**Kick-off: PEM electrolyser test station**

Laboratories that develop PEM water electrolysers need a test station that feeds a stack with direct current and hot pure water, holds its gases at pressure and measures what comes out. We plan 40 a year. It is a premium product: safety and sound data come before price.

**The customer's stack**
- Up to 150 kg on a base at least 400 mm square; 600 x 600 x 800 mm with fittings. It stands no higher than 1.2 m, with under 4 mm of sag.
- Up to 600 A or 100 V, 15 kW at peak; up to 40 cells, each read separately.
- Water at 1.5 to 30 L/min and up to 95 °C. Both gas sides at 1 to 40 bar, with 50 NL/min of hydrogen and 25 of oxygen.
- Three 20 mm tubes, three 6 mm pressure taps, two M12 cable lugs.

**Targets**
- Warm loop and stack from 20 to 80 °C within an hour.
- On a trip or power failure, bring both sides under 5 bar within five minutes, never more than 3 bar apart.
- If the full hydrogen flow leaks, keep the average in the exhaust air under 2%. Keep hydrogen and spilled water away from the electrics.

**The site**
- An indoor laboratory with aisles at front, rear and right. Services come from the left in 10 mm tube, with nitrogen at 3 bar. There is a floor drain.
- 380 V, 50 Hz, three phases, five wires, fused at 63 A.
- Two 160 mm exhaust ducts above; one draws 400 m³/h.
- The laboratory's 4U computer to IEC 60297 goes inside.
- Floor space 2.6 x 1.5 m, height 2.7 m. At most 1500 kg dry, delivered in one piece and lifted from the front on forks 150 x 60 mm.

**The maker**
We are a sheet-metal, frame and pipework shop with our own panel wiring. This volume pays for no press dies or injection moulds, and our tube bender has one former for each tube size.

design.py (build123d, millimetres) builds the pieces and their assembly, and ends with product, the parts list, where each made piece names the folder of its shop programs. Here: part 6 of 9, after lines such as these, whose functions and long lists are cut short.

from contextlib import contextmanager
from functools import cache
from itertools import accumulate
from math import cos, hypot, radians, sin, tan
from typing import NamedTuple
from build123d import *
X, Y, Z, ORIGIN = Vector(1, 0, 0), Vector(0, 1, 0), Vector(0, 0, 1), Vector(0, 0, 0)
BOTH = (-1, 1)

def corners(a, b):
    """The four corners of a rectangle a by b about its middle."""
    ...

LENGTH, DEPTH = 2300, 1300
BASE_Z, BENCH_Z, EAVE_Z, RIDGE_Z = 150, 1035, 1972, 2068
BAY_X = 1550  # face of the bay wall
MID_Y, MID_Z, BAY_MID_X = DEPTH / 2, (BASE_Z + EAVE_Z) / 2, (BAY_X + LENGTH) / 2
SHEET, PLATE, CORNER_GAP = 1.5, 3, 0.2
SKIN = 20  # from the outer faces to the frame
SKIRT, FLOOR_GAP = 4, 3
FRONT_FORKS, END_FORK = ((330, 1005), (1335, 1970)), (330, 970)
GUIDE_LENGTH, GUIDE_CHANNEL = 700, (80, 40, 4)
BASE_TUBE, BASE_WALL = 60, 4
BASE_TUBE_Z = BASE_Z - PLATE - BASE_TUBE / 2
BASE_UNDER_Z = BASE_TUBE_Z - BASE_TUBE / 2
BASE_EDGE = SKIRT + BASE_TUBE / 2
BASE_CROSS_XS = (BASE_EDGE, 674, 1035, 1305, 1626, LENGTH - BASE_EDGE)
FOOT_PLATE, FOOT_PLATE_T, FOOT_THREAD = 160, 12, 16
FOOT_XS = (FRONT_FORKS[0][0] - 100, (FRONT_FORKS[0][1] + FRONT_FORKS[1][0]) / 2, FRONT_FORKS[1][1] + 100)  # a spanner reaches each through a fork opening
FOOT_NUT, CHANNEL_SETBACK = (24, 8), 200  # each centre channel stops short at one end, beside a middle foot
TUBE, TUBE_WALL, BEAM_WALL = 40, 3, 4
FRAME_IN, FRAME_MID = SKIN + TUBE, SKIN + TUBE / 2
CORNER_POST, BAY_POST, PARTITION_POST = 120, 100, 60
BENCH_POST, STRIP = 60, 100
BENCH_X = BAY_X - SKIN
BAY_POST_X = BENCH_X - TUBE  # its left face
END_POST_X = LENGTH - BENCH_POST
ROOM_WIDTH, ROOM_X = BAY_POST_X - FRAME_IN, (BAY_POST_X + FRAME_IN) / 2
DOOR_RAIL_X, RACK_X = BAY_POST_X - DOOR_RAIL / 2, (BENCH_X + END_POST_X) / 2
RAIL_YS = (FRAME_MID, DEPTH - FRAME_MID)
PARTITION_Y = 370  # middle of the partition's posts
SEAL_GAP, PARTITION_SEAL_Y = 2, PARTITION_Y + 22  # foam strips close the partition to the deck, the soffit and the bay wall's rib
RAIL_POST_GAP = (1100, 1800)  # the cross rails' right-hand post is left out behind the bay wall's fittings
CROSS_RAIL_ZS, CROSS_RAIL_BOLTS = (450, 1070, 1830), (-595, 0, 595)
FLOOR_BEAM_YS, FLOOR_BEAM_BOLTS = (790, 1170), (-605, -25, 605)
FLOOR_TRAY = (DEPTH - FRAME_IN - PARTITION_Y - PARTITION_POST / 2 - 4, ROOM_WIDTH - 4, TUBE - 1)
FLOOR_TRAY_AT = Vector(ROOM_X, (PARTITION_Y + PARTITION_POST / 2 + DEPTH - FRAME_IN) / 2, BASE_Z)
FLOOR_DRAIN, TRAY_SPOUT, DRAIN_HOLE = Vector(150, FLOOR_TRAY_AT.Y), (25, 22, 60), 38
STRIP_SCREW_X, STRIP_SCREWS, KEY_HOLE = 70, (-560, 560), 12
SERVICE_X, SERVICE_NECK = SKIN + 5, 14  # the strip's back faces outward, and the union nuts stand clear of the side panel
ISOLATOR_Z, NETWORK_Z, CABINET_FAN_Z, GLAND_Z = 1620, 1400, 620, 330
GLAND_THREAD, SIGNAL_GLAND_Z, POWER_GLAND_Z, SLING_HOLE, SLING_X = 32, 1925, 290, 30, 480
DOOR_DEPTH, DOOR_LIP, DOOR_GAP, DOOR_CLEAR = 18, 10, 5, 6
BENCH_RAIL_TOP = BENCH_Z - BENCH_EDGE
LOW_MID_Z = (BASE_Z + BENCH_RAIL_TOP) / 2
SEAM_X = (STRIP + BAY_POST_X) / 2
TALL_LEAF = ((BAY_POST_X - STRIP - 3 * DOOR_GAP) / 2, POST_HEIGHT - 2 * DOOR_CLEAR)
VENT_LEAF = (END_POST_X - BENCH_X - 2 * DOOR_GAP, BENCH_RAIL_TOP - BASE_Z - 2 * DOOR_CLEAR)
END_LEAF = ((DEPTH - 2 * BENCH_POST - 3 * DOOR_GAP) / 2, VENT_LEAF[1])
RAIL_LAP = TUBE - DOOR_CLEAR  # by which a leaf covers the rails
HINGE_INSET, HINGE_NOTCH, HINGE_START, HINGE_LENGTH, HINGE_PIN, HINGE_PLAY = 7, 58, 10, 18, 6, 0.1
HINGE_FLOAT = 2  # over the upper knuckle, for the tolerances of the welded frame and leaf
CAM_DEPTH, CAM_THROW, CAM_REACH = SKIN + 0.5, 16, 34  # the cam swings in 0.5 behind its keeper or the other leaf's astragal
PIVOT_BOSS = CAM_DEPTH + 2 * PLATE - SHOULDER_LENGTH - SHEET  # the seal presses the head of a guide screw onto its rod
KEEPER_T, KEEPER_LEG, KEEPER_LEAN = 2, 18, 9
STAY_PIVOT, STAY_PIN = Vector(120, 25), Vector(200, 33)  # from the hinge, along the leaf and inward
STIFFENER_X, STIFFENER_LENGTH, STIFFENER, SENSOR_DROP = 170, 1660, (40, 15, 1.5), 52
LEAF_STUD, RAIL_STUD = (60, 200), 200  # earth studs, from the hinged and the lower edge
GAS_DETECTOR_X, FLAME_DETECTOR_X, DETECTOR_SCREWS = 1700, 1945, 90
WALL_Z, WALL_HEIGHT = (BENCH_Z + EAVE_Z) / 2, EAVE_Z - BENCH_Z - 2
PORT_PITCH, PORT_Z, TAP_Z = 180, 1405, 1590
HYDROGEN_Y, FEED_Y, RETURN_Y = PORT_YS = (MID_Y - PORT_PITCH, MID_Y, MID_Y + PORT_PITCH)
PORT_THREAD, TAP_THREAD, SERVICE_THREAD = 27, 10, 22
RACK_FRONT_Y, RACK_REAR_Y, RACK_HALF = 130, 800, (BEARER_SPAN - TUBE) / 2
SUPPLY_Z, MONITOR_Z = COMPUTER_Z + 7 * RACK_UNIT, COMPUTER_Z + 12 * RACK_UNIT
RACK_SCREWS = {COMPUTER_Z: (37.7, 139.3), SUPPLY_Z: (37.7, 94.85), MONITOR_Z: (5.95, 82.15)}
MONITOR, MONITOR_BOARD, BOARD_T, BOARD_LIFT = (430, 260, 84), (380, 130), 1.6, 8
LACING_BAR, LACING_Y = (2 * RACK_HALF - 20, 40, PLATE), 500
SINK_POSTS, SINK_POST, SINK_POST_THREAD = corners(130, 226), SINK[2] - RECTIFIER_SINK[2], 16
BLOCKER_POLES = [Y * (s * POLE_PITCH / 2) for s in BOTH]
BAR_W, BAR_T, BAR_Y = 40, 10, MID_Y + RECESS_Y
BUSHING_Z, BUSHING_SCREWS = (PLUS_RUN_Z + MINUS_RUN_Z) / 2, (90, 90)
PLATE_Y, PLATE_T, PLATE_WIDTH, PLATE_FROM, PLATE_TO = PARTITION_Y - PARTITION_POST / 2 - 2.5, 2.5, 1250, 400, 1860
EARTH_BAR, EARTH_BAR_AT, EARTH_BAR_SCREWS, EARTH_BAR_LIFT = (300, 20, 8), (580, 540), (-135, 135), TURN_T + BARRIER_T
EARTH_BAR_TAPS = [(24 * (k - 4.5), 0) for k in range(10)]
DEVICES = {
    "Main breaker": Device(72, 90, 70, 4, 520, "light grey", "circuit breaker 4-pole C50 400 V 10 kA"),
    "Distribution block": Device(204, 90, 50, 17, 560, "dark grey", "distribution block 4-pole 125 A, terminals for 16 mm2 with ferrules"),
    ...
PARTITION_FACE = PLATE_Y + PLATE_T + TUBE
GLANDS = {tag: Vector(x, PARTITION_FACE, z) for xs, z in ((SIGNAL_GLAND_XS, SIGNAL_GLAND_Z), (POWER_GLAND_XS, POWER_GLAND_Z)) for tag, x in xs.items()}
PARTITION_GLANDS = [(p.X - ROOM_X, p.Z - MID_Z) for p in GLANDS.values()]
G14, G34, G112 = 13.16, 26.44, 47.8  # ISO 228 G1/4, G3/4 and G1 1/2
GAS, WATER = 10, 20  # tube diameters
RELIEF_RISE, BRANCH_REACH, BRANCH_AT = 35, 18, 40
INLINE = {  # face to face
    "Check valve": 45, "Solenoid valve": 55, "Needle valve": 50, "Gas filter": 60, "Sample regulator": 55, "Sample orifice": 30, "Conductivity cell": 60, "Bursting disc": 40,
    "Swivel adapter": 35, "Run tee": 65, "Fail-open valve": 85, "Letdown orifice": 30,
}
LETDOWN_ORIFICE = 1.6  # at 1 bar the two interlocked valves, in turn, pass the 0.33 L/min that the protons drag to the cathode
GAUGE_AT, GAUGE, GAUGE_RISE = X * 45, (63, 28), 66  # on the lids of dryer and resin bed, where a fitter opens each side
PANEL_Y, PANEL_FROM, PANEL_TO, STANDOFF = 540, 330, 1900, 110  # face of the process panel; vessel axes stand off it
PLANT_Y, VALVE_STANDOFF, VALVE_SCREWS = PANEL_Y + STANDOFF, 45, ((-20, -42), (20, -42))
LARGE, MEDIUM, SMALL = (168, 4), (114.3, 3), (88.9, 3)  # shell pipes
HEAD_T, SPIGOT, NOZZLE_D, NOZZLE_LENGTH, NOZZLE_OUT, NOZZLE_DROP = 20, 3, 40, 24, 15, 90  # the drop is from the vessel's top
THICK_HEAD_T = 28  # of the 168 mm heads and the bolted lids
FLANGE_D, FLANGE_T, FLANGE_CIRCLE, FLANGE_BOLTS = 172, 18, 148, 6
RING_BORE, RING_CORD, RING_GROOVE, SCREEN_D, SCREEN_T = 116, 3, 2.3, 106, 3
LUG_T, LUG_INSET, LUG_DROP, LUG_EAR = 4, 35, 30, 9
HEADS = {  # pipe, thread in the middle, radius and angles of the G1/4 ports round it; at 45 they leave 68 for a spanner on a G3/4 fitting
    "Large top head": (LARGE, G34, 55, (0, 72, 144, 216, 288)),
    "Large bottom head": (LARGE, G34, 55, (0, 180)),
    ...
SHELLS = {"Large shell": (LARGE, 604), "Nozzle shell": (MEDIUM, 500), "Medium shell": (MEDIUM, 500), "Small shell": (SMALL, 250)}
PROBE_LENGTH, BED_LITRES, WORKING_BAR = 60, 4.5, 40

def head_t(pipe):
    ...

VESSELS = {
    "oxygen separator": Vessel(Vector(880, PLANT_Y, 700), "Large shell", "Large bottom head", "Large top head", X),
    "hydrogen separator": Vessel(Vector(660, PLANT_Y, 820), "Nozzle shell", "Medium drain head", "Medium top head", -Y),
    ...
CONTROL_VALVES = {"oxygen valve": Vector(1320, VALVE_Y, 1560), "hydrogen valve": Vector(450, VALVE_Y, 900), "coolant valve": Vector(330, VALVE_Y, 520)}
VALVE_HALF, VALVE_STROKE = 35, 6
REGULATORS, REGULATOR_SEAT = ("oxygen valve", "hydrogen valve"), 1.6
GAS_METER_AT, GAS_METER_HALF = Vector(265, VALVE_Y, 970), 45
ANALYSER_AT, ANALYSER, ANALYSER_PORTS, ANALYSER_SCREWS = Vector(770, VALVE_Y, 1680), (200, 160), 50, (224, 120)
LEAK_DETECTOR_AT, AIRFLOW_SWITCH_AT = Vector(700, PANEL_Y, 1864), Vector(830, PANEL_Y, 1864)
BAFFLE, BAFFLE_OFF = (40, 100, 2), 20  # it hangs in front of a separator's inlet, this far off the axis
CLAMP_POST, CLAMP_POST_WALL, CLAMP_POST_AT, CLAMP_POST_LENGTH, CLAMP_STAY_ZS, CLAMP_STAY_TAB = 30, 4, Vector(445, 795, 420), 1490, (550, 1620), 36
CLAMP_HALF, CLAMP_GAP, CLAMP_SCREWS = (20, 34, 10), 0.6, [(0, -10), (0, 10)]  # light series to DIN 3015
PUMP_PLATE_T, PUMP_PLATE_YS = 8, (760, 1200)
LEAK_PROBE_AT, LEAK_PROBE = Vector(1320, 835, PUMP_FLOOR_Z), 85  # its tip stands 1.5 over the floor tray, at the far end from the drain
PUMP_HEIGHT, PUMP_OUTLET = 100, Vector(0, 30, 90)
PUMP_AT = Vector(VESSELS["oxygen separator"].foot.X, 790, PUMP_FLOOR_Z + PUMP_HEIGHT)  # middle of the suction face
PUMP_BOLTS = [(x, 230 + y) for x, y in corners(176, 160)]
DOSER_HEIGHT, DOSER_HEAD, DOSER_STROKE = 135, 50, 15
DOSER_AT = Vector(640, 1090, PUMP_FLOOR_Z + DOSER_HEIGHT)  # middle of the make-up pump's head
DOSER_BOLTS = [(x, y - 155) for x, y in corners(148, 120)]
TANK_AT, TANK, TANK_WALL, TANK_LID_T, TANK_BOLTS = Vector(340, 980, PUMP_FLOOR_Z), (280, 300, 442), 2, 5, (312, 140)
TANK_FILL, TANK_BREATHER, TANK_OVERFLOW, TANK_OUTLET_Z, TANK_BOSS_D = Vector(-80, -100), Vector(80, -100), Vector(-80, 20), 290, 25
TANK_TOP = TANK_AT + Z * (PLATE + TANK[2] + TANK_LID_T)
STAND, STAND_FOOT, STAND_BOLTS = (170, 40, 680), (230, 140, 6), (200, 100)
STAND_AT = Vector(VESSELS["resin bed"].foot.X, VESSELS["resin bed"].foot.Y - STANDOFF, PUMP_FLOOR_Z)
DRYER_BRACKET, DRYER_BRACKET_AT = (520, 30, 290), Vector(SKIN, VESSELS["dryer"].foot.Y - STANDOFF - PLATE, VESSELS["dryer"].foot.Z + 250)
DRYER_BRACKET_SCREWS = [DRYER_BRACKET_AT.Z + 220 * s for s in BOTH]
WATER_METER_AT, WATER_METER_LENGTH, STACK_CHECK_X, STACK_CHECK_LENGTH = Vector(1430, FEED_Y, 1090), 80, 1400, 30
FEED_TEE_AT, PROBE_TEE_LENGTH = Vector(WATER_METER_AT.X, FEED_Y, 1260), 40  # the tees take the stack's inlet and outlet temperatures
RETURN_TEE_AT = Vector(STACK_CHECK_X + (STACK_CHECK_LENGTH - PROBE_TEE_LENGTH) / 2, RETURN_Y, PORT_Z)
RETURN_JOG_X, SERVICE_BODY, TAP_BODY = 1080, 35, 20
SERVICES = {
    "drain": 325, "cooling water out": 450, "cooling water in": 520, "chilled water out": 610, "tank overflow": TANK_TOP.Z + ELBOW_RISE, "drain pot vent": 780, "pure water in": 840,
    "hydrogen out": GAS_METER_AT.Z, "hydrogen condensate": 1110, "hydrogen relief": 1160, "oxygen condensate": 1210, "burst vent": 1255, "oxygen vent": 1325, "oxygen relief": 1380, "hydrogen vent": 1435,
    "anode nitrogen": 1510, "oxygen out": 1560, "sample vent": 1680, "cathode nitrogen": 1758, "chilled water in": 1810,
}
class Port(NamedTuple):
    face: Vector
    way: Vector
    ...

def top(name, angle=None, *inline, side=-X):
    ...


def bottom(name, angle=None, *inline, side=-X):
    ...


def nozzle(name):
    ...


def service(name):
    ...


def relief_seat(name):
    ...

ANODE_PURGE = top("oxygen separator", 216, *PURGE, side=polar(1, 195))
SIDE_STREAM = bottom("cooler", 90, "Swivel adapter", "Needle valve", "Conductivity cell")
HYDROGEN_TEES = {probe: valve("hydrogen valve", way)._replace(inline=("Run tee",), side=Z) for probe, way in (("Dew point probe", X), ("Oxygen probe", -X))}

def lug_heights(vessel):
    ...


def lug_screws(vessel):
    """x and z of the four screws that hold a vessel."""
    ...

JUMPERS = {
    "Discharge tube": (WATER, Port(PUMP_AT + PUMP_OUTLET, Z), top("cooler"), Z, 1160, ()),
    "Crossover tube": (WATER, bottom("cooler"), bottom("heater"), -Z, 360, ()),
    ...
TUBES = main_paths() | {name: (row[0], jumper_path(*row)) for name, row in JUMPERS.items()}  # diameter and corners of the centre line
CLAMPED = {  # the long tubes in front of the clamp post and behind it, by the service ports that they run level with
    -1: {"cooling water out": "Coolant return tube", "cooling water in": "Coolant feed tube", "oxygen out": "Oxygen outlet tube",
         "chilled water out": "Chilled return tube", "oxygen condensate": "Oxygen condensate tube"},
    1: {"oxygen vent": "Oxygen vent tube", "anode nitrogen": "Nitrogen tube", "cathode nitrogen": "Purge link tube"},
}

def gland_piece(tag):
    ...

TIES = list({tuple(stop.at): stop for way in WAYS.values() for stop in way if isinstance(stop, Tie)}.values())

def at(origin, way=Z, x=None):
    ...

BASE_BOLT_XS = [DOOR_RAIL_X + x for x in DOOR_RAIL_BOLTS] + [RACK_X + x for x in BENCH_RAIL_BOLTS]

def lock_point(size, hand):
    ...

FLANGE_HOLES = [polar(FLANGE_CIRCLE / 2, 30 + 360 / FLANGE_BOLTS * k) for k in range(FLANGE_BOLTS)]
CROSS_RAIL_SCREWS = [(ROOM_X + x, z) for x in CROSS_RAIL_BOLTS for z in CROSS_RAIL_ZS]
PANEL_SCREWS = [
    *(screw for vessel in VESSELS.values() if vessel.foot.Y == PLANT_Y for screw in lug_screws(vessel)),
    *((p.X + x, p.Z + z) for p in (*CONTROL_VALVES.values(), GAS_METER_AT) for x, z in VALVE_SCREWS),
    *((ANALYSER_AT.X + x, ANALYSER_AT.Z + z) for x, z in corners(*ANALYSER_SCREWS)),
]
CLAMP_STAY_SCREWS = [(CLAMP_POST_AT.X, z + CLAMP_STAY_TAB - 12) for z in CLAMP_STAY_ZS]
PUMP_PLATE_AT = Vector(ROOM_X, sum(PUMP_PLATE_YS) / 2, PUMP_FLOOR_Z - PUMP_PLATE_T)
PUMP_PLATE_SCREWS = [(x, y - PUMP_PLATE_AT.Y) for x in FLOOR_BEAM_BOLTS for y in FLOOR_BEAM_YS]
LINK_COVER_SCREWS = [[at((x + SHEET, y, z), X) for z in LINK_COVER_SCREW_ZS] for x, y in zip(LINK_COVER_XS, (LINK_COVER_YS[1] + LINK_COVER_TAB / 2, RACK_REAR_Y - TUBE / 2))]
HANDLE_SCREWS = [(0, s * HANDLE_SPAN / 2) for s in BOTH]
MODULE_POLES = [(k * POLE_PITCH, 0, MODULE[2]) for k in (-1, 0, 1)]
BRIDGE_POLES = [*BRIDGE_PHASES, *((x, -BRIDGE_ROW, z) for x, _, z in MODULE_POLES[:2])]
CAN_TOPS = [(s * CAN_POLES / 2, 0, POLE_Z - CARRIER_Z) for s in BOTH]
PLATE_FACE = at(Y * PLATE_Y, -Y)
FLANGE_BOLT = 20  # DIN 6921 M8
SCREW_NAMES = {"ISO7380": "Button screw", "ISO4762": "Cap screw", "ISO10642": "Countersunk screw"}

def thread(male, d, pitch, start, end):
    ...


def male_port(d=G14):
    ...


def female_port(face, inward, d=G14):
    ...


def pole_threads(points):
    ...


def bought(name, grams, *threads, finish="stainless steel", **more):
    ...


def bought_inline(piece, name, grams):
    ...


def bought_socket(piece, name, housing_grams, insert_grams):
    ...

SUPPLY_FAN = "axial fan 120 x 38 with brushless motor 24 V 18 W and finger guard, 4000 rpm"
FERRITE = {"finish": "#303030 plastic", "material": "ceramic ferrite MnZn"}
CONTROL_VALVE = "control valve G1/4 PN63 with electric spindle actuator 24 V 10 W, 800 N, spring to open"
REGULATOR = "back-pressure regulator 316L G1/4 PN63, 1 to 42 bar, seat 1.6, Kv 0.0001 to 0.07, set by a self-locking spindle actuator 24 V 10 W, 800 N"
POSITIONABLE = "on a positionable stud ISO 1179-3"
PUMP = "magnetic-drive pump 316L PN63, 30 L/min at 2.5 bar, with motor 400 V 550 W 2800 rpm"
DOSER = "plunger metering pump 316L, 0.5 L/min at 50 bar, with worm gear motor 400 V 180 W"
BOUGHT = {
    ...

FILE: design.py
    **bought_inline("Check valve", "check valve 316L G1/4 PN100", 120),
    **bought_inline("Solenoid valve", f"solenoid valve 316L G1/4 PN63, seat 3, shut without power, tight both ways, 24 V 8 W, {POSITIONABLE}", 480),
    **bought_inline("Fail-open valve", f"solenoid valve 316L G1/4 PN63, seat 1, open without power, 24 V 8 W, with a lockable metering screw and a hand bypass, {POSITIONABLE}", 640),
    **bought_inline("Letdown orifice", f"flow restrictor 316L G1/4 PN100, orifice {LETDOWN_ORIFICE} with screen", 65),
    **bought_inline("Needle valve", f"needle valve 316L G1/4 PN100, {POSITIONABLE}", 220),
    **bought_inline("Gas filter", "in-line filter 316L G1/4, 2 micron", 240),
    **bought_inline("Sample regulator", f"pressure regulator 316L G1/4, 63 to 1 bar, {POSITIONABLE}", 450),
    **bought_inline("Sample orifice", "flow restrictor 316L G1/4 PN100, orifice 0.2 with screen", 65),
    **bought_inline("Swivel adapter", "positionable adapter 316L G1/4 with lock nut and O-ring", 60),
    "Run tee": bought("positionable run tee 316L G1/4 with lock nut and O-ring", 200, male_port(), female_port(Z * INLINE["Run tee"], -Z), female_port((BRANCH_REACH, 0, BRANCH_AT), -X)),
    "Probe tee": bought("thermometer tee 316L PN63, ferrule ends 20, branch G1/4", 720, female_port(X * PROBE_LENGTH, -X)),
    **bought_inline("Conductivity cell", f"conductivity cell 0.05 to 20 uS/cm in a flow body G1/4 PN63, 24 V, {POSITIONABLE}", 560),
    **bought_inline("Bursting disc", "bursting disc 50 bar in a holder G1/4", 150),
    "Relief valve": bought("spring relief valve 316L G1/4, 44 bar", 340, male_port(), female_port((BRANCH_REACH, 0, RELIEF_RISE), -X)),
    "Pressure transmitter": bought("pressure transmitter 0 to 60 bar G1/4 with limit output, 24 V, M12 plug", 90, male_port()),
    "Dew point probe": bought("dew point transmitter -80 to +20 C, G1/4 PN63, 24 V, M12 plug", 110, male_port()),
    "Oxygen probe": bought("in-line analyser for 0 to 2% oxygen in hydrogen, optical, G1/4, 24 V, M12 plug", 190, male_port()),
    "Temperature probe": bought("Pt100 probe 6 x 60 G1/4, M12 plug", 70, male_port()),
    "Level switch": bought("capacitive level switch G1/4, 24 V, M12 plug", 110, male_port()),
    "Level probe": bought("guided-wave level probe 430, G3/4 PN63, with limit output, 24 V, M12 plug", 650, male_port(G34)),
    "Heating element": bought("screw-plug immersion heater G1 1/2 PN63, 400 V 6000 W, first 100 unheated, with thermostat and thermal cut-out", 2600, male_port(G112)),
    "Service bulkhead": bought("bulkhead elbow union 316L, tube 10", 190, thread(True, SERVICE_THREAD, 1.5, ORIGIN, Z * SERVICE_NECK)),
    "Stack check valve": bought("check valve 316L PN100 with ferrule ends 20", 520),
    "Water flow meter": bought("turbine flow meter 316L PN63, 1.5 to 30 L/min, ferrule ends 20, 24 V", 1900),
    "Valve body": bought(CONTROL_VALVE, 2900, *(female_port(way * VALVE_HALF, -way) for way in (X, -X))),
    "Valve stem": bought(CONTROL_VALVE, 100),
    "Regulator body": bought(REGULATOR, 3100, *(female_port(way * VALVE_HALF, -way) for way in (X, -X))),
    "Regulator spindle": bought(REGULATOR, 50),
    "Gas flow meter": bought("thermal mass flow meter, hydrogen 50 NL/min, G1/4, 24 V 2 W", 1100, *(female_port(way * GAS_METER_HALF, -way) for way in (X, -X))),
    "Gas analyser": bought("analyser for 0 to 5% hydrogen in oxygen, 24 V 12 W", 3200, *(female_port((s * ANALYSER_PORTS, 0, ANALYSER[1] / 2), -Z) for s in BOTH), finish="#2f5f9e paint"),
    "Circulation pump": bought(PUMP, 16000, female_port(ORIGIN, Y, G34), female_port(PUMP_OUTLET, -Z, G34), finish="#2f5f9e paint"),
    "Pump rotor": bought(PUMP, 2800, finish="steel"),
    "Makeup pump": bought(DOSER, 14000, *(female_port(way * DOSER_HEAD, -way) for way in (Z, -Z)), finish="#2f5f9e paint"),
    "Makeup plunger": bought(DOSER, 260),
    "Bay bulkhead": bought("bulkhead union 316L, tube 20", 300, thread(True, PORT_THREAD, 1.5, ORIGIN, Z * 38)),
    "Port adapter": bought("union nut M27 x 1.5 with tube stub 20, 316L", 110, thread(False, PORT_THREAD, 1.5, ORIGIN, Z * 14)),
    "Tap bulkhead": bought("bulkhead fitting 316L, tube 6 to female G1/4", 45, thread(True, TAP_THREAD, 1, ORIGIN, Z * 24), female_port(-Z * TAP_BODY, Z)),
    "Tap nut": bought("ferrule nut 316L, tube 6", 12, thread(False, TAP_THREAD, 1, ORIGIN, Z * 9)),
    **bought_socket("Panel socket", "rectangular panel socket 136 x 36, IP65, 9 touch-proof poles, 250 V 5 A", 85, 45),
    **bought_socket("Sense socket", "rectangular panel socket 96 x 36, IP65, 5 touch-proof poles, 250 V 5 A", 60, 25),
    "Sense fuse": bought("touch-proof fuse holder 2-pole, with ceramic fuses 0.5 A 250 V DC", 40, finish="black plastic"),
    "Current transducer": bought("Hall current transducer 600 A, 24 V, with bar clip", 320, finish="blue plastic"),
    "Ferrite E": bought("ferrite core E 100/60/28, power grade", 490, **FERRITE),
    "Ferrite I": bought("ferrite core I 100/14/28, power grade", 190, **FERRITE),
    "Choke core": bought("ferrite core U 90/30/68, power grade", 750, **FERRITE),
    "Bridge module": bought("three-phase diode bridge 1600 V 100 A, 62 mm module", 300, *pole_threads(BRIDGE_POLES), finish="black plastic"),
    "Transistor module": bought("SiC half bridge 1200 V 300 A, 62 mm module with plug-on isolated gate driver", 380, *pole_threads(MODULE_POLES), finish="white plastic"),
    "Diode module": bought("SiC Schottky diode pair 1200 V 2 x 300 A, common cathode, 62 mm module", 320, *pole_threads(MODULE_POLES), finish="black plastic"),
    "Diode snubber": bought("potted RC snubber 2.2 nF 1250 V, 10 ohm 30 W, with fins and tabs M6", 70, finish="black plastic"),
    "Blocking capacitor": bought("film capacitor 20 uF 600 V, 80 A at 60 kHz, terminals M6", 90, *pole_threads(BLOCKER_POLES), finish="blue plastic"),
    "Link capacitor": bought("film capacitor 110 uF 900 V, can 64 with foot and discharge resistor", 300, *pole_threads(CAN_TOPS), finish="aluminium"),
    "Output capacitor": bought("film capacitor 470 uF 250 V, can 64 with foot and discharge resistor", 300, *pole_threads(CAN_TOPS), finish="blue plastic"),
    "Mains filter": bought("three-phase EMC filter 480 V 36 A, with a fused tap of 2 A", 1100, finish="zinc steel"),
    "Auxiliary supply": bought("enclosed power supply 400 V to 24 V 4 A", 550, finish="aluminium"),
    "Mains inlet": bought("feed-through terminal block 4-pole 16 mm2", 90, finish="grey plastic"),
    "Interlock socket": bought("M12 panel socket, 4 poles, thread M22 x 1.5", 30, thread(True, SERVICE_THREAD, 1.5, ORIGIN, -Z * 14), finish="chrome"),
    "Shunt": bought("measuring shunt 600 A 60 mV, class 0.2, with twisted sense leads", 480, finish="brass"),
    "Sink sensor": bought("screw-in thermistor 10k, M6", 6, thread(True, 6, 1, ORIGIN, -Z * 9), finish="brass"),
    "Touch display": bought("touch panel 4.3 inch, 24 V 5 W, with Ethernet and RS-485", 280, finish="black plastic"),
    "Rack handle": bought("bow handle 88, tapped M5", 38, *(thread(False, 5, 0.8, p, Vector(p) + Z * 12) for p in HANDLE_SCREWS), finish="aluminium"),
    "Case fan housing": bought(SUPPLY_FAN, 220, finish="black plastic"),
    "Case fan impeller": bought(SUPPLY_FAN, 110, finish="black plastic"),
    "Case grommet": bought("push-in grommet for a hole 24 in sheet 3", 3, finish="black rubber", material="rubber EPDM"),
    "Board spacer": bought("hexagon spacer M3 x 8, male and female", 1.9, thread(True, 3, 0.5, ORIGIN, -Z * 6), thread(False, 3, 0.5, Z * BOARD_LIFT, Z * (BOARD_LIFT - 5.5)), finish="brass"),
    "Sink post": bought("hexagon spacer M5 x 33, male and female", 14, thread(True, 5, 0.8, ORIGIN, -Z * 7),
                        thread(False, 5, 0.8, Z * SINK_POST, Z * (SINK_POST - SINK_POST_THREAD)), finish="zinc steel"),
    "Computer": bought("industrial computer 4U, 230 V 250 W", 14000, finish="black paint"),
    "DIN rail": bought("DIN rail 35 x 7.5 x 1000, slotted", 330, finish="zinc steel"),
    "Wiring duct": bought("slotted wiring duct 60 x 80 x 1040", 480, finish="grey plastic", material="PVC"),
    "Wiring duct cover": bought("clip-on duct cover 60 x 1040", 170, finish="grey plastic", material="PVC"),
    "Riser duct": bought("slotted wiring duct 60 x 80 x 830", 390, finish="grey plastic", material="PVC"),
    "Riser duct cover": bought("clip-on duct cover 60 x 830", 135, finish="grey plastic", material="PVC"),
    **{name: bought(f"{what}, DIN rail clip", grams, finish=f"{colour} plastic") for name, (*_, grams, colour, what) in DEVICES.items()},
}
# Whatever oxygen or the anode's water can reach is bought for oxygen service, in one stock for all lines so that none is mixed up.
# Vessels and tubes are degreased to the same level as they are passivated, and stay capped until they are fitted
OXYGEN_SERVICE = (
    "Gas connector", "Water connector", "Gas elbow", "Swivel adapter", "Run tee", "Probe tee", "Service bulkhead", "Bay bulkhead", "Port adapter", "Tap bulkhead", "Tap nut",
    "Check valve", "Solenoid valve", "Fail-open valve", "Needle valve", "Drain valve", "Relief valve", "Bursting disc", "Regulator body", "Regulator spindle",
    "Sample regulator", "Sample orifice", "Gas analyser", "Pressure transmitter", "Pressure gauge", "Temperature probe", "Level switch", "Level probe", "Conductivity cell",
    "Water flow meter", "Heating element", "Circulation pump", "Pump rotor", "Bed screen", "Loop cooler", "Sample cooler")
BOUGHT |= {name: BOUGHT[name] | {"bought": BOUGHT[name]["bought"] + ", cleaned for oxygen, with oxygen-tested seals and lubricant"} for name in OXYGEN_SERVICE}
# Whatever is electrical in the wet room or senses under the hood; a unit's moving part is ordered with it
ZONE_2 = (
    "Solenoid valve", "Fail-open valve", "Valve body", "Valve stem", "Regulator body", "Regulator spindle", "Circulation pump", "Pump rotor", "Makeup pump", "Makeup plunger",
    "Heating element", "Fan housing", "Fan impeller", "Pressure transmitter", "Temperature probe", "Level switch", "Level probe", "Leak probe", "Dew point probe", "Oxygen probe",
    "Conductivity cell", "Water flow meter", "Gas flow meter", "Gas analyser", "Hydrogen detector", "Flame detector", "Airflow switch", "Door sensor")
BOUGHT |= {name: BOUGHT[name] | {"bought": BOUGHT[name]["bought"] + ", for hydrogen in zone 2, IP54"} for name in ZONE_2}


# Assembly


class Station:
    """Collects, in the order of assembly, the place of each copy, what it is joined to and how it moves."""

    def __init__(self):
        self.places, self.bodies, self.screw_pieces = {}, {"frame": []}, {}
        self.order, self.joins, self.joints, self.loops, self.stops, self.drives = [], [], [], [], [], []
        self.body = "frame"

    def copy(self, piece, place, body=None):
        self.places.setdefault(piece, []).append(place if isinstance(place, Location) else Pos(Vector(place)))
        name = f"{piece}-{len(self.places[piece])}"
        self.bodies.setdefault(body or self.body, []).append(name)
        return name

    def step(self, names, *path):
        """path: the moves from its place outward."""
        way = {"path": path} if len(path) > 1 else {"from": path[0].normalized(), "travel": round(path[0].length, 1)} if path else {}
        self.order.append({"put": names, **(way if self.order else {})})

    def put(self, piece, place, *path, body=None, **joins):
        """One copy in one step; joins names the copies that it is welded, pressed or otherwise joined to."""
        name = self.copy(piece, place, body)
        self.step([name], *path)
        self.joins += [[name, other, kind] for kind, others in joins.items() for other in ([others] if isinstance(others, str) else others)]
        return name

    def put_all(self, piece, places, travel, *further, **joins):
        """Like copies in one step, each coming in along its own z."""
        names = [self.copy(piece, place) for place in places]
        self.step(names, Plane(places[0]).z_dir * travel, *further)
        self.joins += [[name, other, kind] for kind, other in joins.items() for name in names]
        return names

    def flange_bolts(self, places, travel=FLANGE_BOLT + 5):
        self.put_all("Flange bolt", places, travel)

    def beam(self, piece, place, side, *path, off=ORIGIN, **joins):
        """A box section with its nut strip against the wall on that side, welded at the two ends."""
        size, wall = (BASE_TUBE, BASE_WALL) if piece == "Base rail" else (TUBE, BEAM_WALL)
        with self.group(f"{piece.lower()} {len(self.places.get(piece, ())) + 1}", *path):
            name = self.put(piece, place, **joins)
            self.put(f"{piece} strip", at(place.position + off + side * (size / 2 - wall), -side, X), X * LENGTH, weld=name)
        return name

    def screws(self, standard, d, length, places, *further):
        piece = f"{SCREW_NAMES[standard]} M{d}x{length}"
        self.screw_pieces[piece] = {"bought": f"{standard} M{d}x{length}"}
        return self.put_all(piece, places, length + 5, *further)

    def unit(self, name, fixed, moving, place, path, kind, axis, drive=None, **joint):
        """A bought unit with one moving part."""
        pair = [self.copy(fixed, place), self.copy(moving, place, name)]
        self.step(pair, path)
        self.joint(name, kind, self.body, place.position, axis, **joint, **({} if drive else {"holds_by": pair}))
        if drive:
            self.drives.append({"joint": name, "by": pair, **drive})
        return pair

    def joint(self, name, kind, on, point, axis, **more):
        self.joints.append({"name": name, "type": kind, "on": on, "moves": name, "at": point, "axis": axis, **more})

    @contextmanager
    def group(self, name, *path):
        """What is put inside is built aside, and then goes in as one."""
        outer, self.order = self.order, []
        yield
        steps, self.order = self.order, outer
        self.step([f"@{name}"], *path)
        self.order.insert(-1, {"group": name, "steps": steps})

    @contextmanager
    def moving(self, body):
        outer, self.body = self.body, body
        yield
        self.body = outer

    def nearest(self, piece, point=ORIGIN):
        """Name and place of the copy that stands next to this point."""
        k, place = min(enumerate(self.places[piece]), key=lambda row: (row[1].position - Vector(point)).length)
        return f"{piece}-{k + 1}", place

    def copies(self, piece, shape):
        return [place * shape for place in self.places[piece]]


FLIP = Rot(0, 180, 0)
HAND_ROOM = 70  # behind a door, from where its small parts go on


def on(face, points, z=0.0, turn=Location()):
    """Places at these points of a face, z above it."""
    return [face * Pos(Vector(p) + Z * z) * turn for p in points]


def weld_bridges(s, *hosts):
    for tie in TIES:
        if tie.host in hosts:
            s.put("Tie bridge", at(tie.at, tie.up, tie.along), tie.up * 30, weld=s.nearest(tie.host, tie.at)[0])


def build_base(s):
    with s.group("base"):
        rails = [s.beam("Base rail", Pos(LENGTH / 2, BASE_EDGE, BASE_TUBE_Z), Z, off=Y * (FRAME_MID - BASE_EDGE))]
        crosses = [s.put("Base cross tube", (x, MID_Y, BASE_TUBE_Z), Y * 100, weld=rails) for x in BASE_CROSS_XS]
        rails.append(s.beam("Base rail", at((LENGTH / 2, DEPTH - BASE_EDGE, BASE_TUBE_Z), -Z), Z, Y * 100, off=Y * (BASE_EDGE - FRAME_MID), weld=crosses))
        level = BASE_UNDER_Z - GUIDE_CHANNEL[0] / 2
        for x, way, cross in ((FRONT_FORKS[0][1], Y, crosses[2]), (FRONT_FORKS[1][0], -Y, crosses[3])):
            s.put("Centre channel", at((x, MID_Y + way.Y * CHANNEL_SETBACK / 2, level), way, Z), -Z * 100, weld=cross)
        for x, above in ((SKIRT + GUIDE_LENGTH / 2, crosses[:2]), (LENGTH - SKIRT - GUIDE_LENGTH / 2, crosses[-2:])):
            for y, way in zip(END_FORK, (X, -X)):
                s.put("Fork guide", at((x, y, level), way, Z), -Z * 100, weld=above)
        inset = SKIRT + FOOT_PLATE / 2
        feet = [(x, y, rail) for y, rail in zip((inset, DEPTH - inset), rails) for x in FOOT_XS]
        for x, y, rail in feet:
            s.put("Foot plate", (x, y, BASE_UNDER_Z - FOOT_PLATE_T), -Z * 100, weld=rail)
        deck = s.put("Base deck", (LENGTH / 2, MID_Y, BASE_Z - PLATE), Z * 100, weld=rails + crosses)
        ends = [s.put("End skirt", at((x, 0, 0), X), way * 100, weld=[cross, deck]) for x, way, cross in ((SKIRT, -X, crosses[0]), (LENGTH, X, crosses[-1]))]
        for y, way, rail in ((0, -Y, rails[0]), (DEPTH - SKIRT, Y, rails[1])):
            s.put("Long skirt", at((0, y, 0), -Y), way * 100, weld=[rail, deck, *ends])
        s.put_all("Levelling foot", [Pos(x, y) for x, y, _ in feet], -130)
    with s.group("floor tray", Z * 100):
        tray = s.put("Floor tray", at(FLOOR_TRAY_AT, Z, Y), rests=deck)
        for way in (X, -X):
            s.put_all("Floor tray end", [at(FLOOR_TRAY_AT + way * FLOOR_TRAY[1] / 2, way)], 10, weld=tray)
        s.put_all("Tray spout", [at(FLOOR_DRAIN + Z * BASE_Z, -Z)], 30, weld=tray)


class Door(NamedTuple):
    piece: str
    place: Location
    size: tuple
    hand: int
    rails: tuple  # the frame's rails behind its lower and upper edge
    post: str = None  # the post that carries its hinges or its keeper, if the rails don't
    lock: str = None
    first: str = None  # the leaf that must open before it


def door_pair(side, middle, way, size, rails, posts=(None, None)):
    left, right = (at(middle, way) * Pos(hand * (size[0] + DOOR_GAP) / 2, 0) for hand in BOTH)
    return {
        f"{side} left door": Door(f"{side.title()} left door", left, size, -1, rails, posts[0], first=f"{side} right door"),
        f"{side} right door": Door(f"{side.title()} right door", right, size, 1, rails, posts[1], lock=f"{side} lock"),
    }


DOORS = {
    **door_pair("front", (SEAM_X, 0, MID_Z), -Y, TALL_LEAF, ("Door rail-1", "Door rail-2"), ("Corner post-1", None)),
    **door_pair("rear", (SEAM_X, DEPTH, MID_Z), Y, TALL_LEAF, ("Door rail-3", "Door rail-4"), (None, "Corner post-2")),
    **door_pair("end", (LENGTH, MID_Y, LOW_MID_Z), X, END_LEAF, ("Side rail-3", "Side rail-4")),
    "rack door": Door("Perforated door", at((RACK_X, 0, LOW_MID_Z), -Y), VENT_LEAF, -1, ("Bench rail-1", "Bench rail-2"), "Bench post-1", "rack lock"),
}


def hinge_place(door, up, inset):
    """On the hinge's axis, this far from the leaf's upper or lower edge: x along the leaf, y toward the frame."""
    width, height = door.size
    return door.place * at((door.hand * (width / 2 - HINGE_INSET), up * (height / 2 - inset), -HINGE_INSET), Y * -door.hand, X * -door.hand)


def stay_place(door, point):
    """A pivot of the stay, level with the end of its boss under the upper rail; x points into the cabinet."""
    width, height = door.size
    return door.place * at((door.hand * (width / 2 - HINGE_INSET - point.X), height / 2 - RAIL_LAP - PIVOT_BOSS, -HINGE_INSET - point.Y), -Y, -Z)


def earth_studs(door):
    """The places of the stud on the lower rail and of the one in the leaf; the wire leaves each along x."""
    width, height = door.size
    return (door.place * at((door.hand * (width / 2 - RAIL_STUD), RAIL_LAP - height / 2, -FRAME_MID), Y, X * door.hand),
            door.place * at((door.hand * (width / 2 - LEAF_STUD[0]), LEAF_STUD[1] - height / 2, -SHEET), -Z, -Y))


FRAME_STUD = at((EARTH_BAR_AT[0] + EARTH_BAR_TAPS[0][0], PARTITION_FACE, POWER_GLAND_Z - 20), -Y, Z)
PANEL_STUDS = at((FRAME_MID, 220, BASE_Z + TUBE), Z, -Y), at((SHEET, 110, GLAND_Z), X, -Z)  # on the side rail and in the power panel


def weld_door_fittings(s, door):
    out, (width, height) = Plane(door.place).z_dir, door.size
    s.put("Earth stud", earth_studs(door)[0], Z * 30, weld=door.rails[0])
    for up, rail in zip(BOTH, door.rails):
        s.put("Hinge lug", hinge_place(door, up, HINGE_START + HINGE_LENGTH / 2 - HINGE_FLOAT * (up > 0)), out * 40, weld=door.post if door.post and door.size == TALL_LEAF else rail)
        if door.lock and door.hand > 0:
            place = at((lock_point(door.size, 1).X, up * (height / 2 - RAIL_LAP), KEEPER_T - CAM_DEPTH - PLATE), Y * -up, -Z)
            s.put("Keeper", door.place * place, out * 60, weld=rail)
    if door.lock and door.hand < 0:
        s.put("Cam keeper", door.place * at((width / 2 + DOOR_GAP, 0, -DOOR_DEPTH), -X, -Z), out * 60, weld=door.post)
    s.put("Pivot boss", stay_place(door, STAY_PIN) * Pos(0, 0, -PIVOT_BOSS), out * 60, weld=door.rails[1])
    if door.lock and door.size == TALL_LEAF:
        s.put("Sensor bracket", sensor_place(door), out * 60, weld=door.rails[1])


def sensor_place(door):
    return door.place * at((-STIFFENER_X, door.size[1] / 2 - RAIL_LAP, -30), -Y, -Z)

def build_frame(s):
    levels, low_levels = (BASE_Z + TUBE / 2, EAVE_Z - TUBE / 2), (BASE_Z + TUBE / 2, BENCH_RAIL_TOP - TUBE / 2)
    right_x, partition = BAY_POST_X + TUBE / 2, at((ROOM_X, PARTITION_FACE, MID_Z), -Y)
    s.put("Partition seal", (ROOM_X, PARTITION_SEAL_Y, BASE_Z), Z * 30, glue="Base deck-1")
    with s.group("frame", Z * 200):
        left_rails, right_rails, bay_posts, bench_rails, bench_posts = [], [], [], [], []
        for y, way, piece in zip(RAIL_YS, (-Y, Y), ("Front bay post", "Rear bay post")):
            corner = s.put("Corner post", at((SKIN + CORNER_POST / 2, y, MID_Z), Z * -way.Y), way * 100, weld=left_rails)
            rails = [s.put("Door rail", at((DOOR_RAIL_X, y, z), Z * -up, X * -up), way * 100, weld=corner) for z, up in zip(levels, BOTH)]
            post = s.put(piece, (right_x, MID_Y + way.Y * (MID_Y - BAY_POST / 2), MID_Z), X * 100, weld=rails + right_rails)
            s.put("Jamb", (BAY_POST_X - TUBE / 2, y, MID_Z), way * 100, weld=[post, *rails])
            bay_posts.append(post)
            if not left_rails:
                left_rails = [s.put("Side rail", (FRAME_MID, MID_Y, z), -X * 100, weld=corner) for z in levels]
                right_rails = [s.put("Bay rail", (right_x, MID_Y, z), X * 100, weld=post) for z in levels]
        posts = [s.put("Side post", (FRAME_MID, PARTITION_Y, MID_Z), -X * 100, weld=left_rails), s.put("Partition post", (right_x, PARTITION_Y, MID_Z), X * 100, weld=right_rails)]
        rack_y = PANEL_Y - PLATE - TUBE / 2
        rack_posts = [s.put("Jamb", (FRAME_MID, rack_y, MID_Z), -X * 100, weld=left_rails),
                      s.put("Lower rail post", (right_x, rack_y, (BASE_Z + TUBE + RAIL_POST_GAP[0]) / 2), X * 100, weld=right_rails[0]),
                      s.put("Upper rail post", (right_x, rack_y, (EAVE_Z - TUBE + RAIL_POST_GAP[1]) / 2), X * 100, weld=right_rails[1])]
        s.put("Dryer post", (FRAME_MID, DRYER_BRACKET_AT.Y - TUBE / 2, MID_Z), -X * 100, weld=left_rails)
        plate_rails = [s.beam("Cross rail", Pos(ROOM_X, PLATE_Y + PLATE_T + TUBE / 2, z), -Y, -Y * 100, weld=posts) for z in CROSS_RAIL_ZS]
        wall = s.put("Partition", partition, Z * 1900, weld=posts + left_rails + right_rails)  # seal welds from end to end
        for z in CROSS_RAIL_ZS:
            s.beam("Cross rail", at((ROOM_X, rack_y, z), Z, -X), Y, Y * 100, weld=[rack_posts[0], rack_posts[1 + (z > RAIL_POST_GAP[1])]])
        for y in FLOOR_BEAM_YS:
            s.beam("Floor beam", Pos(ROOM_X, y, levels[0] + TUBE), Z, Z * 100, weld=[left_rails[0], right_rails[0]])
        s.put("Service strip", at((SERVICE_X, PLANT_Y, MID_Z), Z, -Y), -X * 100, weld=left_rails)
        with s.group("divider", X * 100):
            divider = s.put("Divider", at((BENCH_X, BAR_Y, BUSHING_Z), X), weld=[posts[1], rack_posts[1], bay_posts[1], right_rails[0]])
            s.put_all("Clinch nut M5", [place * Pos(0, 0, -2 * SHEET) * FLIP for place in LINK_COVER_SCREWS[0]], 30, press=divider)
        for y, way, post in zip(RAIL_YS, (-Y, Y), bay_posts):
            bench_rails.append([s.put("Bench rail", at((RACK_X, y, z), Z * -up, X * -up), X * 100, weld=post) for z, up in zip(low_levels, BOTH)])
            place = (END_POST_X + BENCH_POST / 2, MID_Y + way.Y * (MID_Y - BENCH_POST / 2), LOW_MID_Z - DOOR_CLEAR / 2)
            bench_posts.append(s.put("Bench post", place, X * 100, weld=bench_rails[-1]))
        end_rails = [s.put("Side rail", (LENGTH - FRAME_MID, MID_Y, z), X * 100, weld=bench_posts) for z in low_levels]
        for side in BOTH:
            s.put("End jamb", (LENGTH - FRAME_MID, MID_Y + side * (MID_Y - BENCH_POST - TUBE / 2), LOW_MID_Z), X * 100, weld=end_rails)
        for side in BOTH:
            x = RACK_X + side * RACK_HALF
            bearers = [s.put("Side rail", (x + side * TUBE / 2, MID_Y, z), Z * 100, weld=rails) for z, rails in zip(low_levels, zip(*bench_rails))]
            angles = [s.put("Rack angle", at((x, y, BASE_Z if up > 0 else BENCH_RAIL_TOP), Z * up, X * -side), X * -side * 100, weld=bearers) for y, up in ((RACK_FRONT_Y, -side), (RACK_REAR_Y, side))]
            for z in RACK_SCREWS:
                s.put("Rack shelf angle", at((x - side * PLATE, (RACK_FRONT_Y + RACK_REAR_Y) / 2, z - PLATE), Z, X * -side), X * -side * 100, weld=angles)
        s.put("Side rail", (RACK_X, MID_Y, low_levels[1]), Z * 100, weld=[rails[1] for rails in bench_rails])
        shelves = [s.nearest("Rack shelf angle", (RACK_X + side * RACK_HALF, LACING_Y, MONITOR_Z))[0] for side in BOTH]
        s.put("Lacing bar", (RACK_X, LACING_Y, MONITOR_Z), Z * 50, weld=shelves)
        s.put("Cable strip", PLATE_FACE, -Y * 100, weld=plate_rails)
        s.put("Earth stud", FRAME_STUD, -Y * 30, weld=wall)
        s.put("Earth stud", PANEL_STUDS[0], Z * 30, weld=left_rails[0])
        weld_bridges(s, "Partition", "Divider", "Corner post")
        for door in DOORS.values():
            weld_door_fittings(s, door)
    for y in RAIL_YS:
        s.flange_bolts([Pos(x, y, BASE_Z + TUBE_WALL) for x in BASE_BOLT_XS], TUBE + FLANGE_BOLT)
    s.put("Wall seal", at((BENCH_X, PARTITION_Y, WALL_Z), X, Z), X * 30, glue=posts[1])
    for tag, place in zip(GLANDS, on(partition, PARTITION_GLANDS)):
        s.put(gland_piece(tag), place, -Y * 40)
        s.put("Partition nut", place * Pos(0, 0, -SHEET) * FLIP, Y * 40)
    for y, up in ((0, Z), (DEPTH, -Z)):
        place, inward = at((STRIP / 2, y, MID_Z), up), Y * up.Z
        holes = [Vector(STRIP_SCREW_X, y, MID_Z + z) for z in STRIP_SCREWS]
        with s.group(f"{'rear' if y else 'front'} corner strip", inward * -100):
            strip = s.put("Corner strip", place)
            s.put_all("Wall boss", [at(p + inward * SHEET, inward) for p in holes], 30, weld=strip)
        s.screws("ISO4762", 6, 12, [at(p + inward * (SKIN + TUBE_WALL), inward) for p in holes], inward * TUBE)


def build_vessel(s, name):
    vessel = VESSELS[name]
    if vessel.unit:
        return s.put(vessel.unit, vessel.foot, Y * 800)
    pipe, length = SHELLS[vessel.shell]
    low = vessel.foot + Z * head_t(pipe)
    high = low + Z * length
    with s.group(name, Y * 800):
        body = s.put(vessel.shell, at(low, Z, X if vessel.nozzle is None else vessel.nozzle.cross(Z)))
        floor = s.put(vessel.bottom, at(low, -Z), -Z * 50, weld=body)
        for z in lug_heights(vessel):
            s.put({LARGE: "Large lug", MEDIUM: "Medium lug", SMALL: "Small lug"}[pipe], (low.X, low.Y, z), -Y * 100, weld=body)
        if vessel.nozzle is not None:
            s.put("Nozzle", at(nozzle(name).face, -vessel.nozzle), vessel.nozzle * 50, weld=body)
        if name.endswith("separator"):
            with s.group(f"{name} head", Z * (BAFFLE[1] + 20)):
                lid = s.put(vessel.top, high, weld=body)
                s.put("Inlet baffle", at(high + vessel.nozzle * BAFFLE_OFF - Z * (SPIGOT + BAFFLE[1] / 2), vessel.nozzle), -Z * 30, weld=lid)
        elif vessel.top == "Cartridge lid":
            s.put("Bed screen", low + Z * SPIGOT, Z * (length + 20), rests=floor)
            s.put("Cartridge flange", high, Z * 50, weld=body)
            s.put("Bed screen", high + Z * (FLANGE_T - SCREEN_T), Z * 30)
            s.put("Lid ring", high + Z * (FLANGE_T - RING_GROOVE / 2), Z * 30)
            s.put("Cartridge lid", high + Z * FLANGE_T, Z * 50)
            s.screws("ISO4762", 10, 45, on(Pos(high), FLANGE_HOLES, FLANGE_T + THICK_HEAD_T))
            screw_in(s, "Pressure gauge", Port(top(name).face + GAUGE_AT, Z), Y)
        else:
            s.put(vessel.top, high, Z * 50, weld=body)
    return body


FITTING_TRAVEL = {"Crossover tube": 90, "Sample tube": 40}
SIDESTEPS = {"Crossover tube": [X * 80], "Purge link tube": [Y * 130, -X * 40]}  # on the way in, round what is in front
SERVICE_PORTS = [service(name) for name in SERVICES]
PUMP_TUBES, RESIN_TUBES = ("Discharge tube", "Tank fill tube", "Overflow tube", "Tank outlet tube", "Makeup tube"), ("Chilled drop tube", "Resin feed tube", "Resin return tube")
DRYER_TUBES, BAY_TUBES = ("Dry gas tube", "Dryer inlet tube"), ("Purge link tube",)


def fit_inline(s, port):
    """Screws a port's in-line units into it, unless they are there."""
    face = port.face
    for unit in port.inline:
        if all(place.position != face for place in s.places.get(unit, ())):
            s.put(unit, at(face, port.way, port.side), port.way * 15)
        face += port.way * INLINE[unit]


def screw_in(s, piece, port, x=None, travel=25, further=()):
    """Screws this piece into the port, or into the last of its in-line units."""
    fit_inline(s, port)
    return s.put(piece, at(port.mouth, port.way, x), port.way * travel, *further)


def fitting(s, port, d, way=None, travel=50, further=()):
    if way in (None, port.way):
        return screw_in(s, "Gas connector" if d == GAS else "Water connector", port, None, travel, further)
    if port in SERVICE_PORTS:
        return s.nearest("Service bulkhead", port.face)[0]
    return screw_in(s, "Gas elbow", port, way, 15, further or [way * 30])


def lay_tube(s, name, fittings, *path):
    return s.put(name, TUBES[name][1][0], *path, crimp=fittings)


def fit_clamps(s, side):
    """The clamps on the front (-1) or the back (1) of the post."""
    axes = [Vector(CLAMP_POST_AT.X, CLAMP_POST_AT.Y + side * (CLAMP_POST / 2 + CLAMP_HALF[2]), SERVICES[port]) for port in CLAMPED[side]]
    for way, path in ((-side, [X * 40, Y * -side * 10]), (side, [Y * side * 10, -Z * 28, X * 40])):
        halves = [s.copy("Tube clamp", at(p, Y * way)) for p in axes]
        s.step(halves, *path)
        s.joins += [[half, f"{tube}-1", "clamp"] for half, tube in zip(halves, CLAMPED[side].values())]
    s.screws("ISO4762", 5, 25, [place for p in axes for place in on(at(p, Y * side), CLAMP_SCREWS, CLAMP_HALF[2])], -Z * 28, X * 30)


def fit_clamp_post(s):
    with s.group("clamp post", Y * 800):
        post = s.put("Clamp post", CLAMP_POST_AT + Z * (CLAMP_POST_LENGTH / 2))
        for z in CLAMP_STAY_ZS:
            s.put("Clamp stay", (CLAMP_POST_AT.X, PANEL_Y, z), -Y * 30, weld=post)
    s.screws("ISO4762", 6, 12, [at((x, PANEL_Y + LUG_T, z), Y) for x, z in CLAMP_STAY_SCREWS])
    fit_clamps(s, -1)


def fit_ends(s, names):
    """The fittings at both ends of these tubes. What swings widest as it is turned goes in first: in-line units, elbows, straight connectors."""
    ports, ends = [(name, port) for name in names for port in JUMPERS[name][1:3]], {name: [] for name in names}
    for _, port in sorted(ports, key=lambda row: -len(row[1].inline)):
        fit_inline(s, port)
    for name, port in sorted(ports, key=lambda row: row[1].way == JUMPERS[row[0]][3]):
        ends[name].append(fitting(s, port, JUMPERS[name][0], JUMPERS[name][3], FITTING_TRAVEL.get(name, 50), SIDESTEPS.get(name, ())))
    return ends


def lay_jumpers(s, ends):
    for name, fittings in ends.items():
        _, start, end, way, level, _ = JUMPERS[name]
        if name in BAY_TUBES:  # longer than the doors are wide, it comes from above
            path = [way * 130, -X * 12, Z * 300]
        elif start in SERVICE_PORTS or end in SERVICE_PORTS:  # past the corner post
            path = [way * (DEPTH - 2 * FRAME_IN - level), X * 80]
        else:
            path = [way * 45, *SIDESTEPS.get(name, ()), Y * 600] if way == -Z else [way * 30]
        lay_tube(s, name, fittings, *path)
        if name == "Chilled return tube":  # the last in front of the clamp post
            fit_clamp_post(s)
        elif name == BAY_TUBES[-1]:
            fit_clamps(s, 1)


def build_process_panel(s):
    ports = [Vector(SERVICE_X + PLATE, PLANT_Y, z) for z in SERVICES.values()]
    s.put_all("Service bulkhead", [at(p, -X, Y) for p in ports], -100)
    s.put_all("Service locknut", [at(p - X * PLATE, -X) for p in ports], 60)
    s.put("Process panel", Y * PANEL_Y, Y * 200, -Z * 50, Y * 600)
    s.flange_bolts([at((x, PANEL_Y, z), Y) for x, z in CROSS_RAIL_SCREWS])
    for name, vessel in VESSELS.items():
        if vessel.foot.Y == PLANT_Y:
            build_vessel(s, name)
    for name, point in CONTROL_VALVES.items():
        pair = ("Regulator body", "Regulator spindle") if name in REGULATORS else ("Valve body", "Valve stem")
        s.unit(name, *pair, Pos(point), Y * 800, "slide", -Z, {"rated": 800, "peak": 1000, "speed": 2}, range=[0, VALVE_STROKE])
    s.put("Gas flow meter", GAS_METER_AT, Y * 800)
    s.put("Gas analyser", ANALYSER_AT, Y * 800)
    s.screws("ISO4762", 6, 12, [at((x, PANEL_Y + LUG_T, z), Y) for x, z in PANEL_SCREWS])
    for piece, point in (("Hydrogen detector", LEAK_DETECTOR_AT), ("Airflow switch", AIRFLOW_SWITCH_AT)):
        s.put(piece, at(point, Y), Y * 800)
        s.screws("ISO7380", 4, 8, on(at(point, Y), [(side * DETECTOR_SCREWS / 2, 0) for side in BOTH], 2))

    screw_in(s, "Heating element", top("heater"), travel=410)
    screw_in(s, "Temperature probe", bottom("heater", 270), travel=PROBE_LENGTH + 5)  # the water as it comes from the cooler
    for name, angle in (("cooler", 270), ("heater", 90)):  # service drains
        screw_in(s, "Drain valve", bottom(name, angle), Y if angle == 90 else -X)
    separators = ("oxygen separator", "hydrogen separator")
    for port in (ANODE_PURGE, SIDE_STREAM):
        fit_inline(s, port)
    for name in separators:
        screw_in(s, "Relief valve", relief_seat(name), Y)
        screw_in(s, "Pressure transmitter", top(name, HEADS[VESSELS[name].top][3][-1]))
    ends = fit_ends(s, [name for name in JUMPERS if name not in PUMP_TUBES + RESIN_TUBES + DRYER_TUBES + BAY_TUBES])
    for name in separators:
        screw_in(s, "Level probe", top(name), travel=440)
    for port in (top("drain pot", 270), top("hydrogen pot", 30), top("oxygen pot", 315)):
        screw_in(s, "Level switch", port, travel=155)
    for probe, tee in HYDROGEN_TEES.items():
        fit_inline(s, tee)
        screw_in(s, probe, Port(tee.branch, tee.side))
    lay_tube(s, "Suction tube", fitting(s, bottom("oxygen separator"), WATER), -Z * 30)
    lay_jumpers(s, ends)


def build_stack_lines(s):
    tube = lay_tube(s, "Heater outlet tube", fitting(s, nozzle("heater"), WATER), X * 30, Z * 120)
    meter = s.put("Water flow meter", WATER_METER_AT, Z * 30, crimp=tube)
    feed = s.put("Probe tee", at(FEED_TEE_AT, Z, -X), Z * 30, crimp=lay_tube(s, "Meter link tube", meter, Z * 30))
    tube = lay_tube(s, "Stack return tube", fitting(s, nozzle("oxygen separator"), WATER), X * 30, Y * 300)
    back = s.put("Probe tee", at(RETURN_TEE_AT, X, -Y), X * 250, crimp=tube)
    for point, way in ((FEED_TEE_AT, -X), (RETURN_TEE_AT, -Y)):
        screw_in(s, "Temperature probe", Port(point + way * PROBE_LENGTH, way), travel=PROBE_LENGTH + 5)
    tube = lay_tube(s, "Wet hydrogen tube", fitting(s, nozzle("hydrogen separator"), WATER, travel=110), -Y * 58.5)
    check = s.put("Stack check valve", at((STACK_CHECK_X, HYDROGEN_Y, PORT_Z), X), X * 250, crimp=tube)
    tubes = [lay_tube(s, "Port tube", check, X * 150), lay_tube(s, "Stack feed tube", feed, Z * 30),
             s.put("Port tube", TUBES["Port tube"][1][0] + Y * (RETURN_Y - HYDROGEN_Y), X * 150, crimp=back)]
    for y, tube in zip(PORT_YS, tubes):
        s.put("Bay bulkhead", at((BAY_X - SHEET, y, PORT_Z), X), X * 60, crimp=tube)


def build_pumps(s):
    lift = Z * 20  # over the plate's bolts
    s.put("Pump plate", PUMP_PLATE_AT, Y * 600)
    with s.group("circulation pump", Y * 600):  # it slides onto the suction tube
        s.unit("circulation pump", "Circulation pump", "Pump rotor", Pos(PUMP_AT), Y, "hinge", Y, {"rated": 1.9, "peak": 4.2, "speed": 16800})
        s.joins.append(["Suction tube-1", fitting(s, Port(PUMP_AT, -Y), WATER), "crimp"])
    s.flange_bolts(on(Pos(PUMP_AT), PUMP_BOLTS, 10 - PUMP_HEIGHT))
    s.flange_bolts(on(Pos(PUMP_PLATE_AT), PUMP_PLATE_SCREWS, PUMP_PLATE_T))
    screw_in(s, "Leak probe", Port(LEAK_PROBE_AT, Z), travel=LEAK_PROBE + 5)
    with s.group("tank", lift, Y * 600):
        floor = s.put("Tank floor", TANK_AT)
        walls = [s.put("Tank outlet wall", TANK_AT + Z * PLATE, Z * 50, weld=floor)]
        s.put("Tank boss", at(JUMPERS["Tank outlet tube"][1].face, -X), X * 40, weld=walls)
        walls.append(s.put("Tank wall", at(TANK_AT + Z * PLATE, Z, -X), -X * 50, weld=[floor, *walls]))
        s.put("Tank lid", TANK_TOP - Z * TANK_LID_T, Z * 50, weld=walls)
        screw_in(s, "Level probe", Port(TANK_TOP, Z), travel=440)
        screw_in(s, "Gas filter", Port(TANK_TOP + TANK_BREATHER, Z))
    s.flange_bolts(on(Pos(TANK_AT), corners(*TANK_BOLTS), PLATE))
    s.unit("makeup pump", "Makeup pump", "Makeup plunger", Pos(DOSER_AT), Y * 600, "slide", Y, {"rated": 1800, "peak": 2500, "speed": 60}, range=[0, DOSER_STROKE])
    s.flange_bolts(on(Pos(DOSER_AT), DOSER_BOLTS, 10 - DOSER_HEIGHT))
    lay_jumpers(s, fit_ends(s, PUMP_TUBES))


def build_resin_bed(s):
    """It stands in front of the DC bars, and so comes after them."""
    with s.group("resin stand", Y * 600):
        foot = s.put("Stand foot", STAND_AT)
        s.put("Resin stand", STAND_AT + Z * STAND_FOOT[2], Z * 50, weld=foot)
    s.flange_bolts(on(Pos(STAND_AT), corners(*STAND_BOLTS), STAND_FOOT[2]))
    build_vessel(s, "resin bed")
    s.screws("ISO4762", 6, 12, [at((x, STAND_AT.Y + LUG_T, z), Y) for x, z in lug_screws(VESSELS["resin bed"])])
    lay_jumpers(s, fit_ends(s, RESIN_TUBES))


def build_dryer(s):
    face = DRYER_BRACKET_AT.Y + PLATE
    s.put("Dryer bracket", DRYER_BRACKET_AT, X * 150, Y * 400)
    s.screws("ISO4762", 6, 12, [at((FRAME_MID, face, z), Y) for z in DRYER_BRACKET_SCREWS], X * 150)
    build_vessel(s, "dryer")
    s.screws("ISO4762", 6, 12, [at((x, face + LUG_T, z), Y) for x, z in lug_screws(VESSELS["dryer"])])
    lay_jumpers(s, fit_ends(s, DRYER_TUBES))
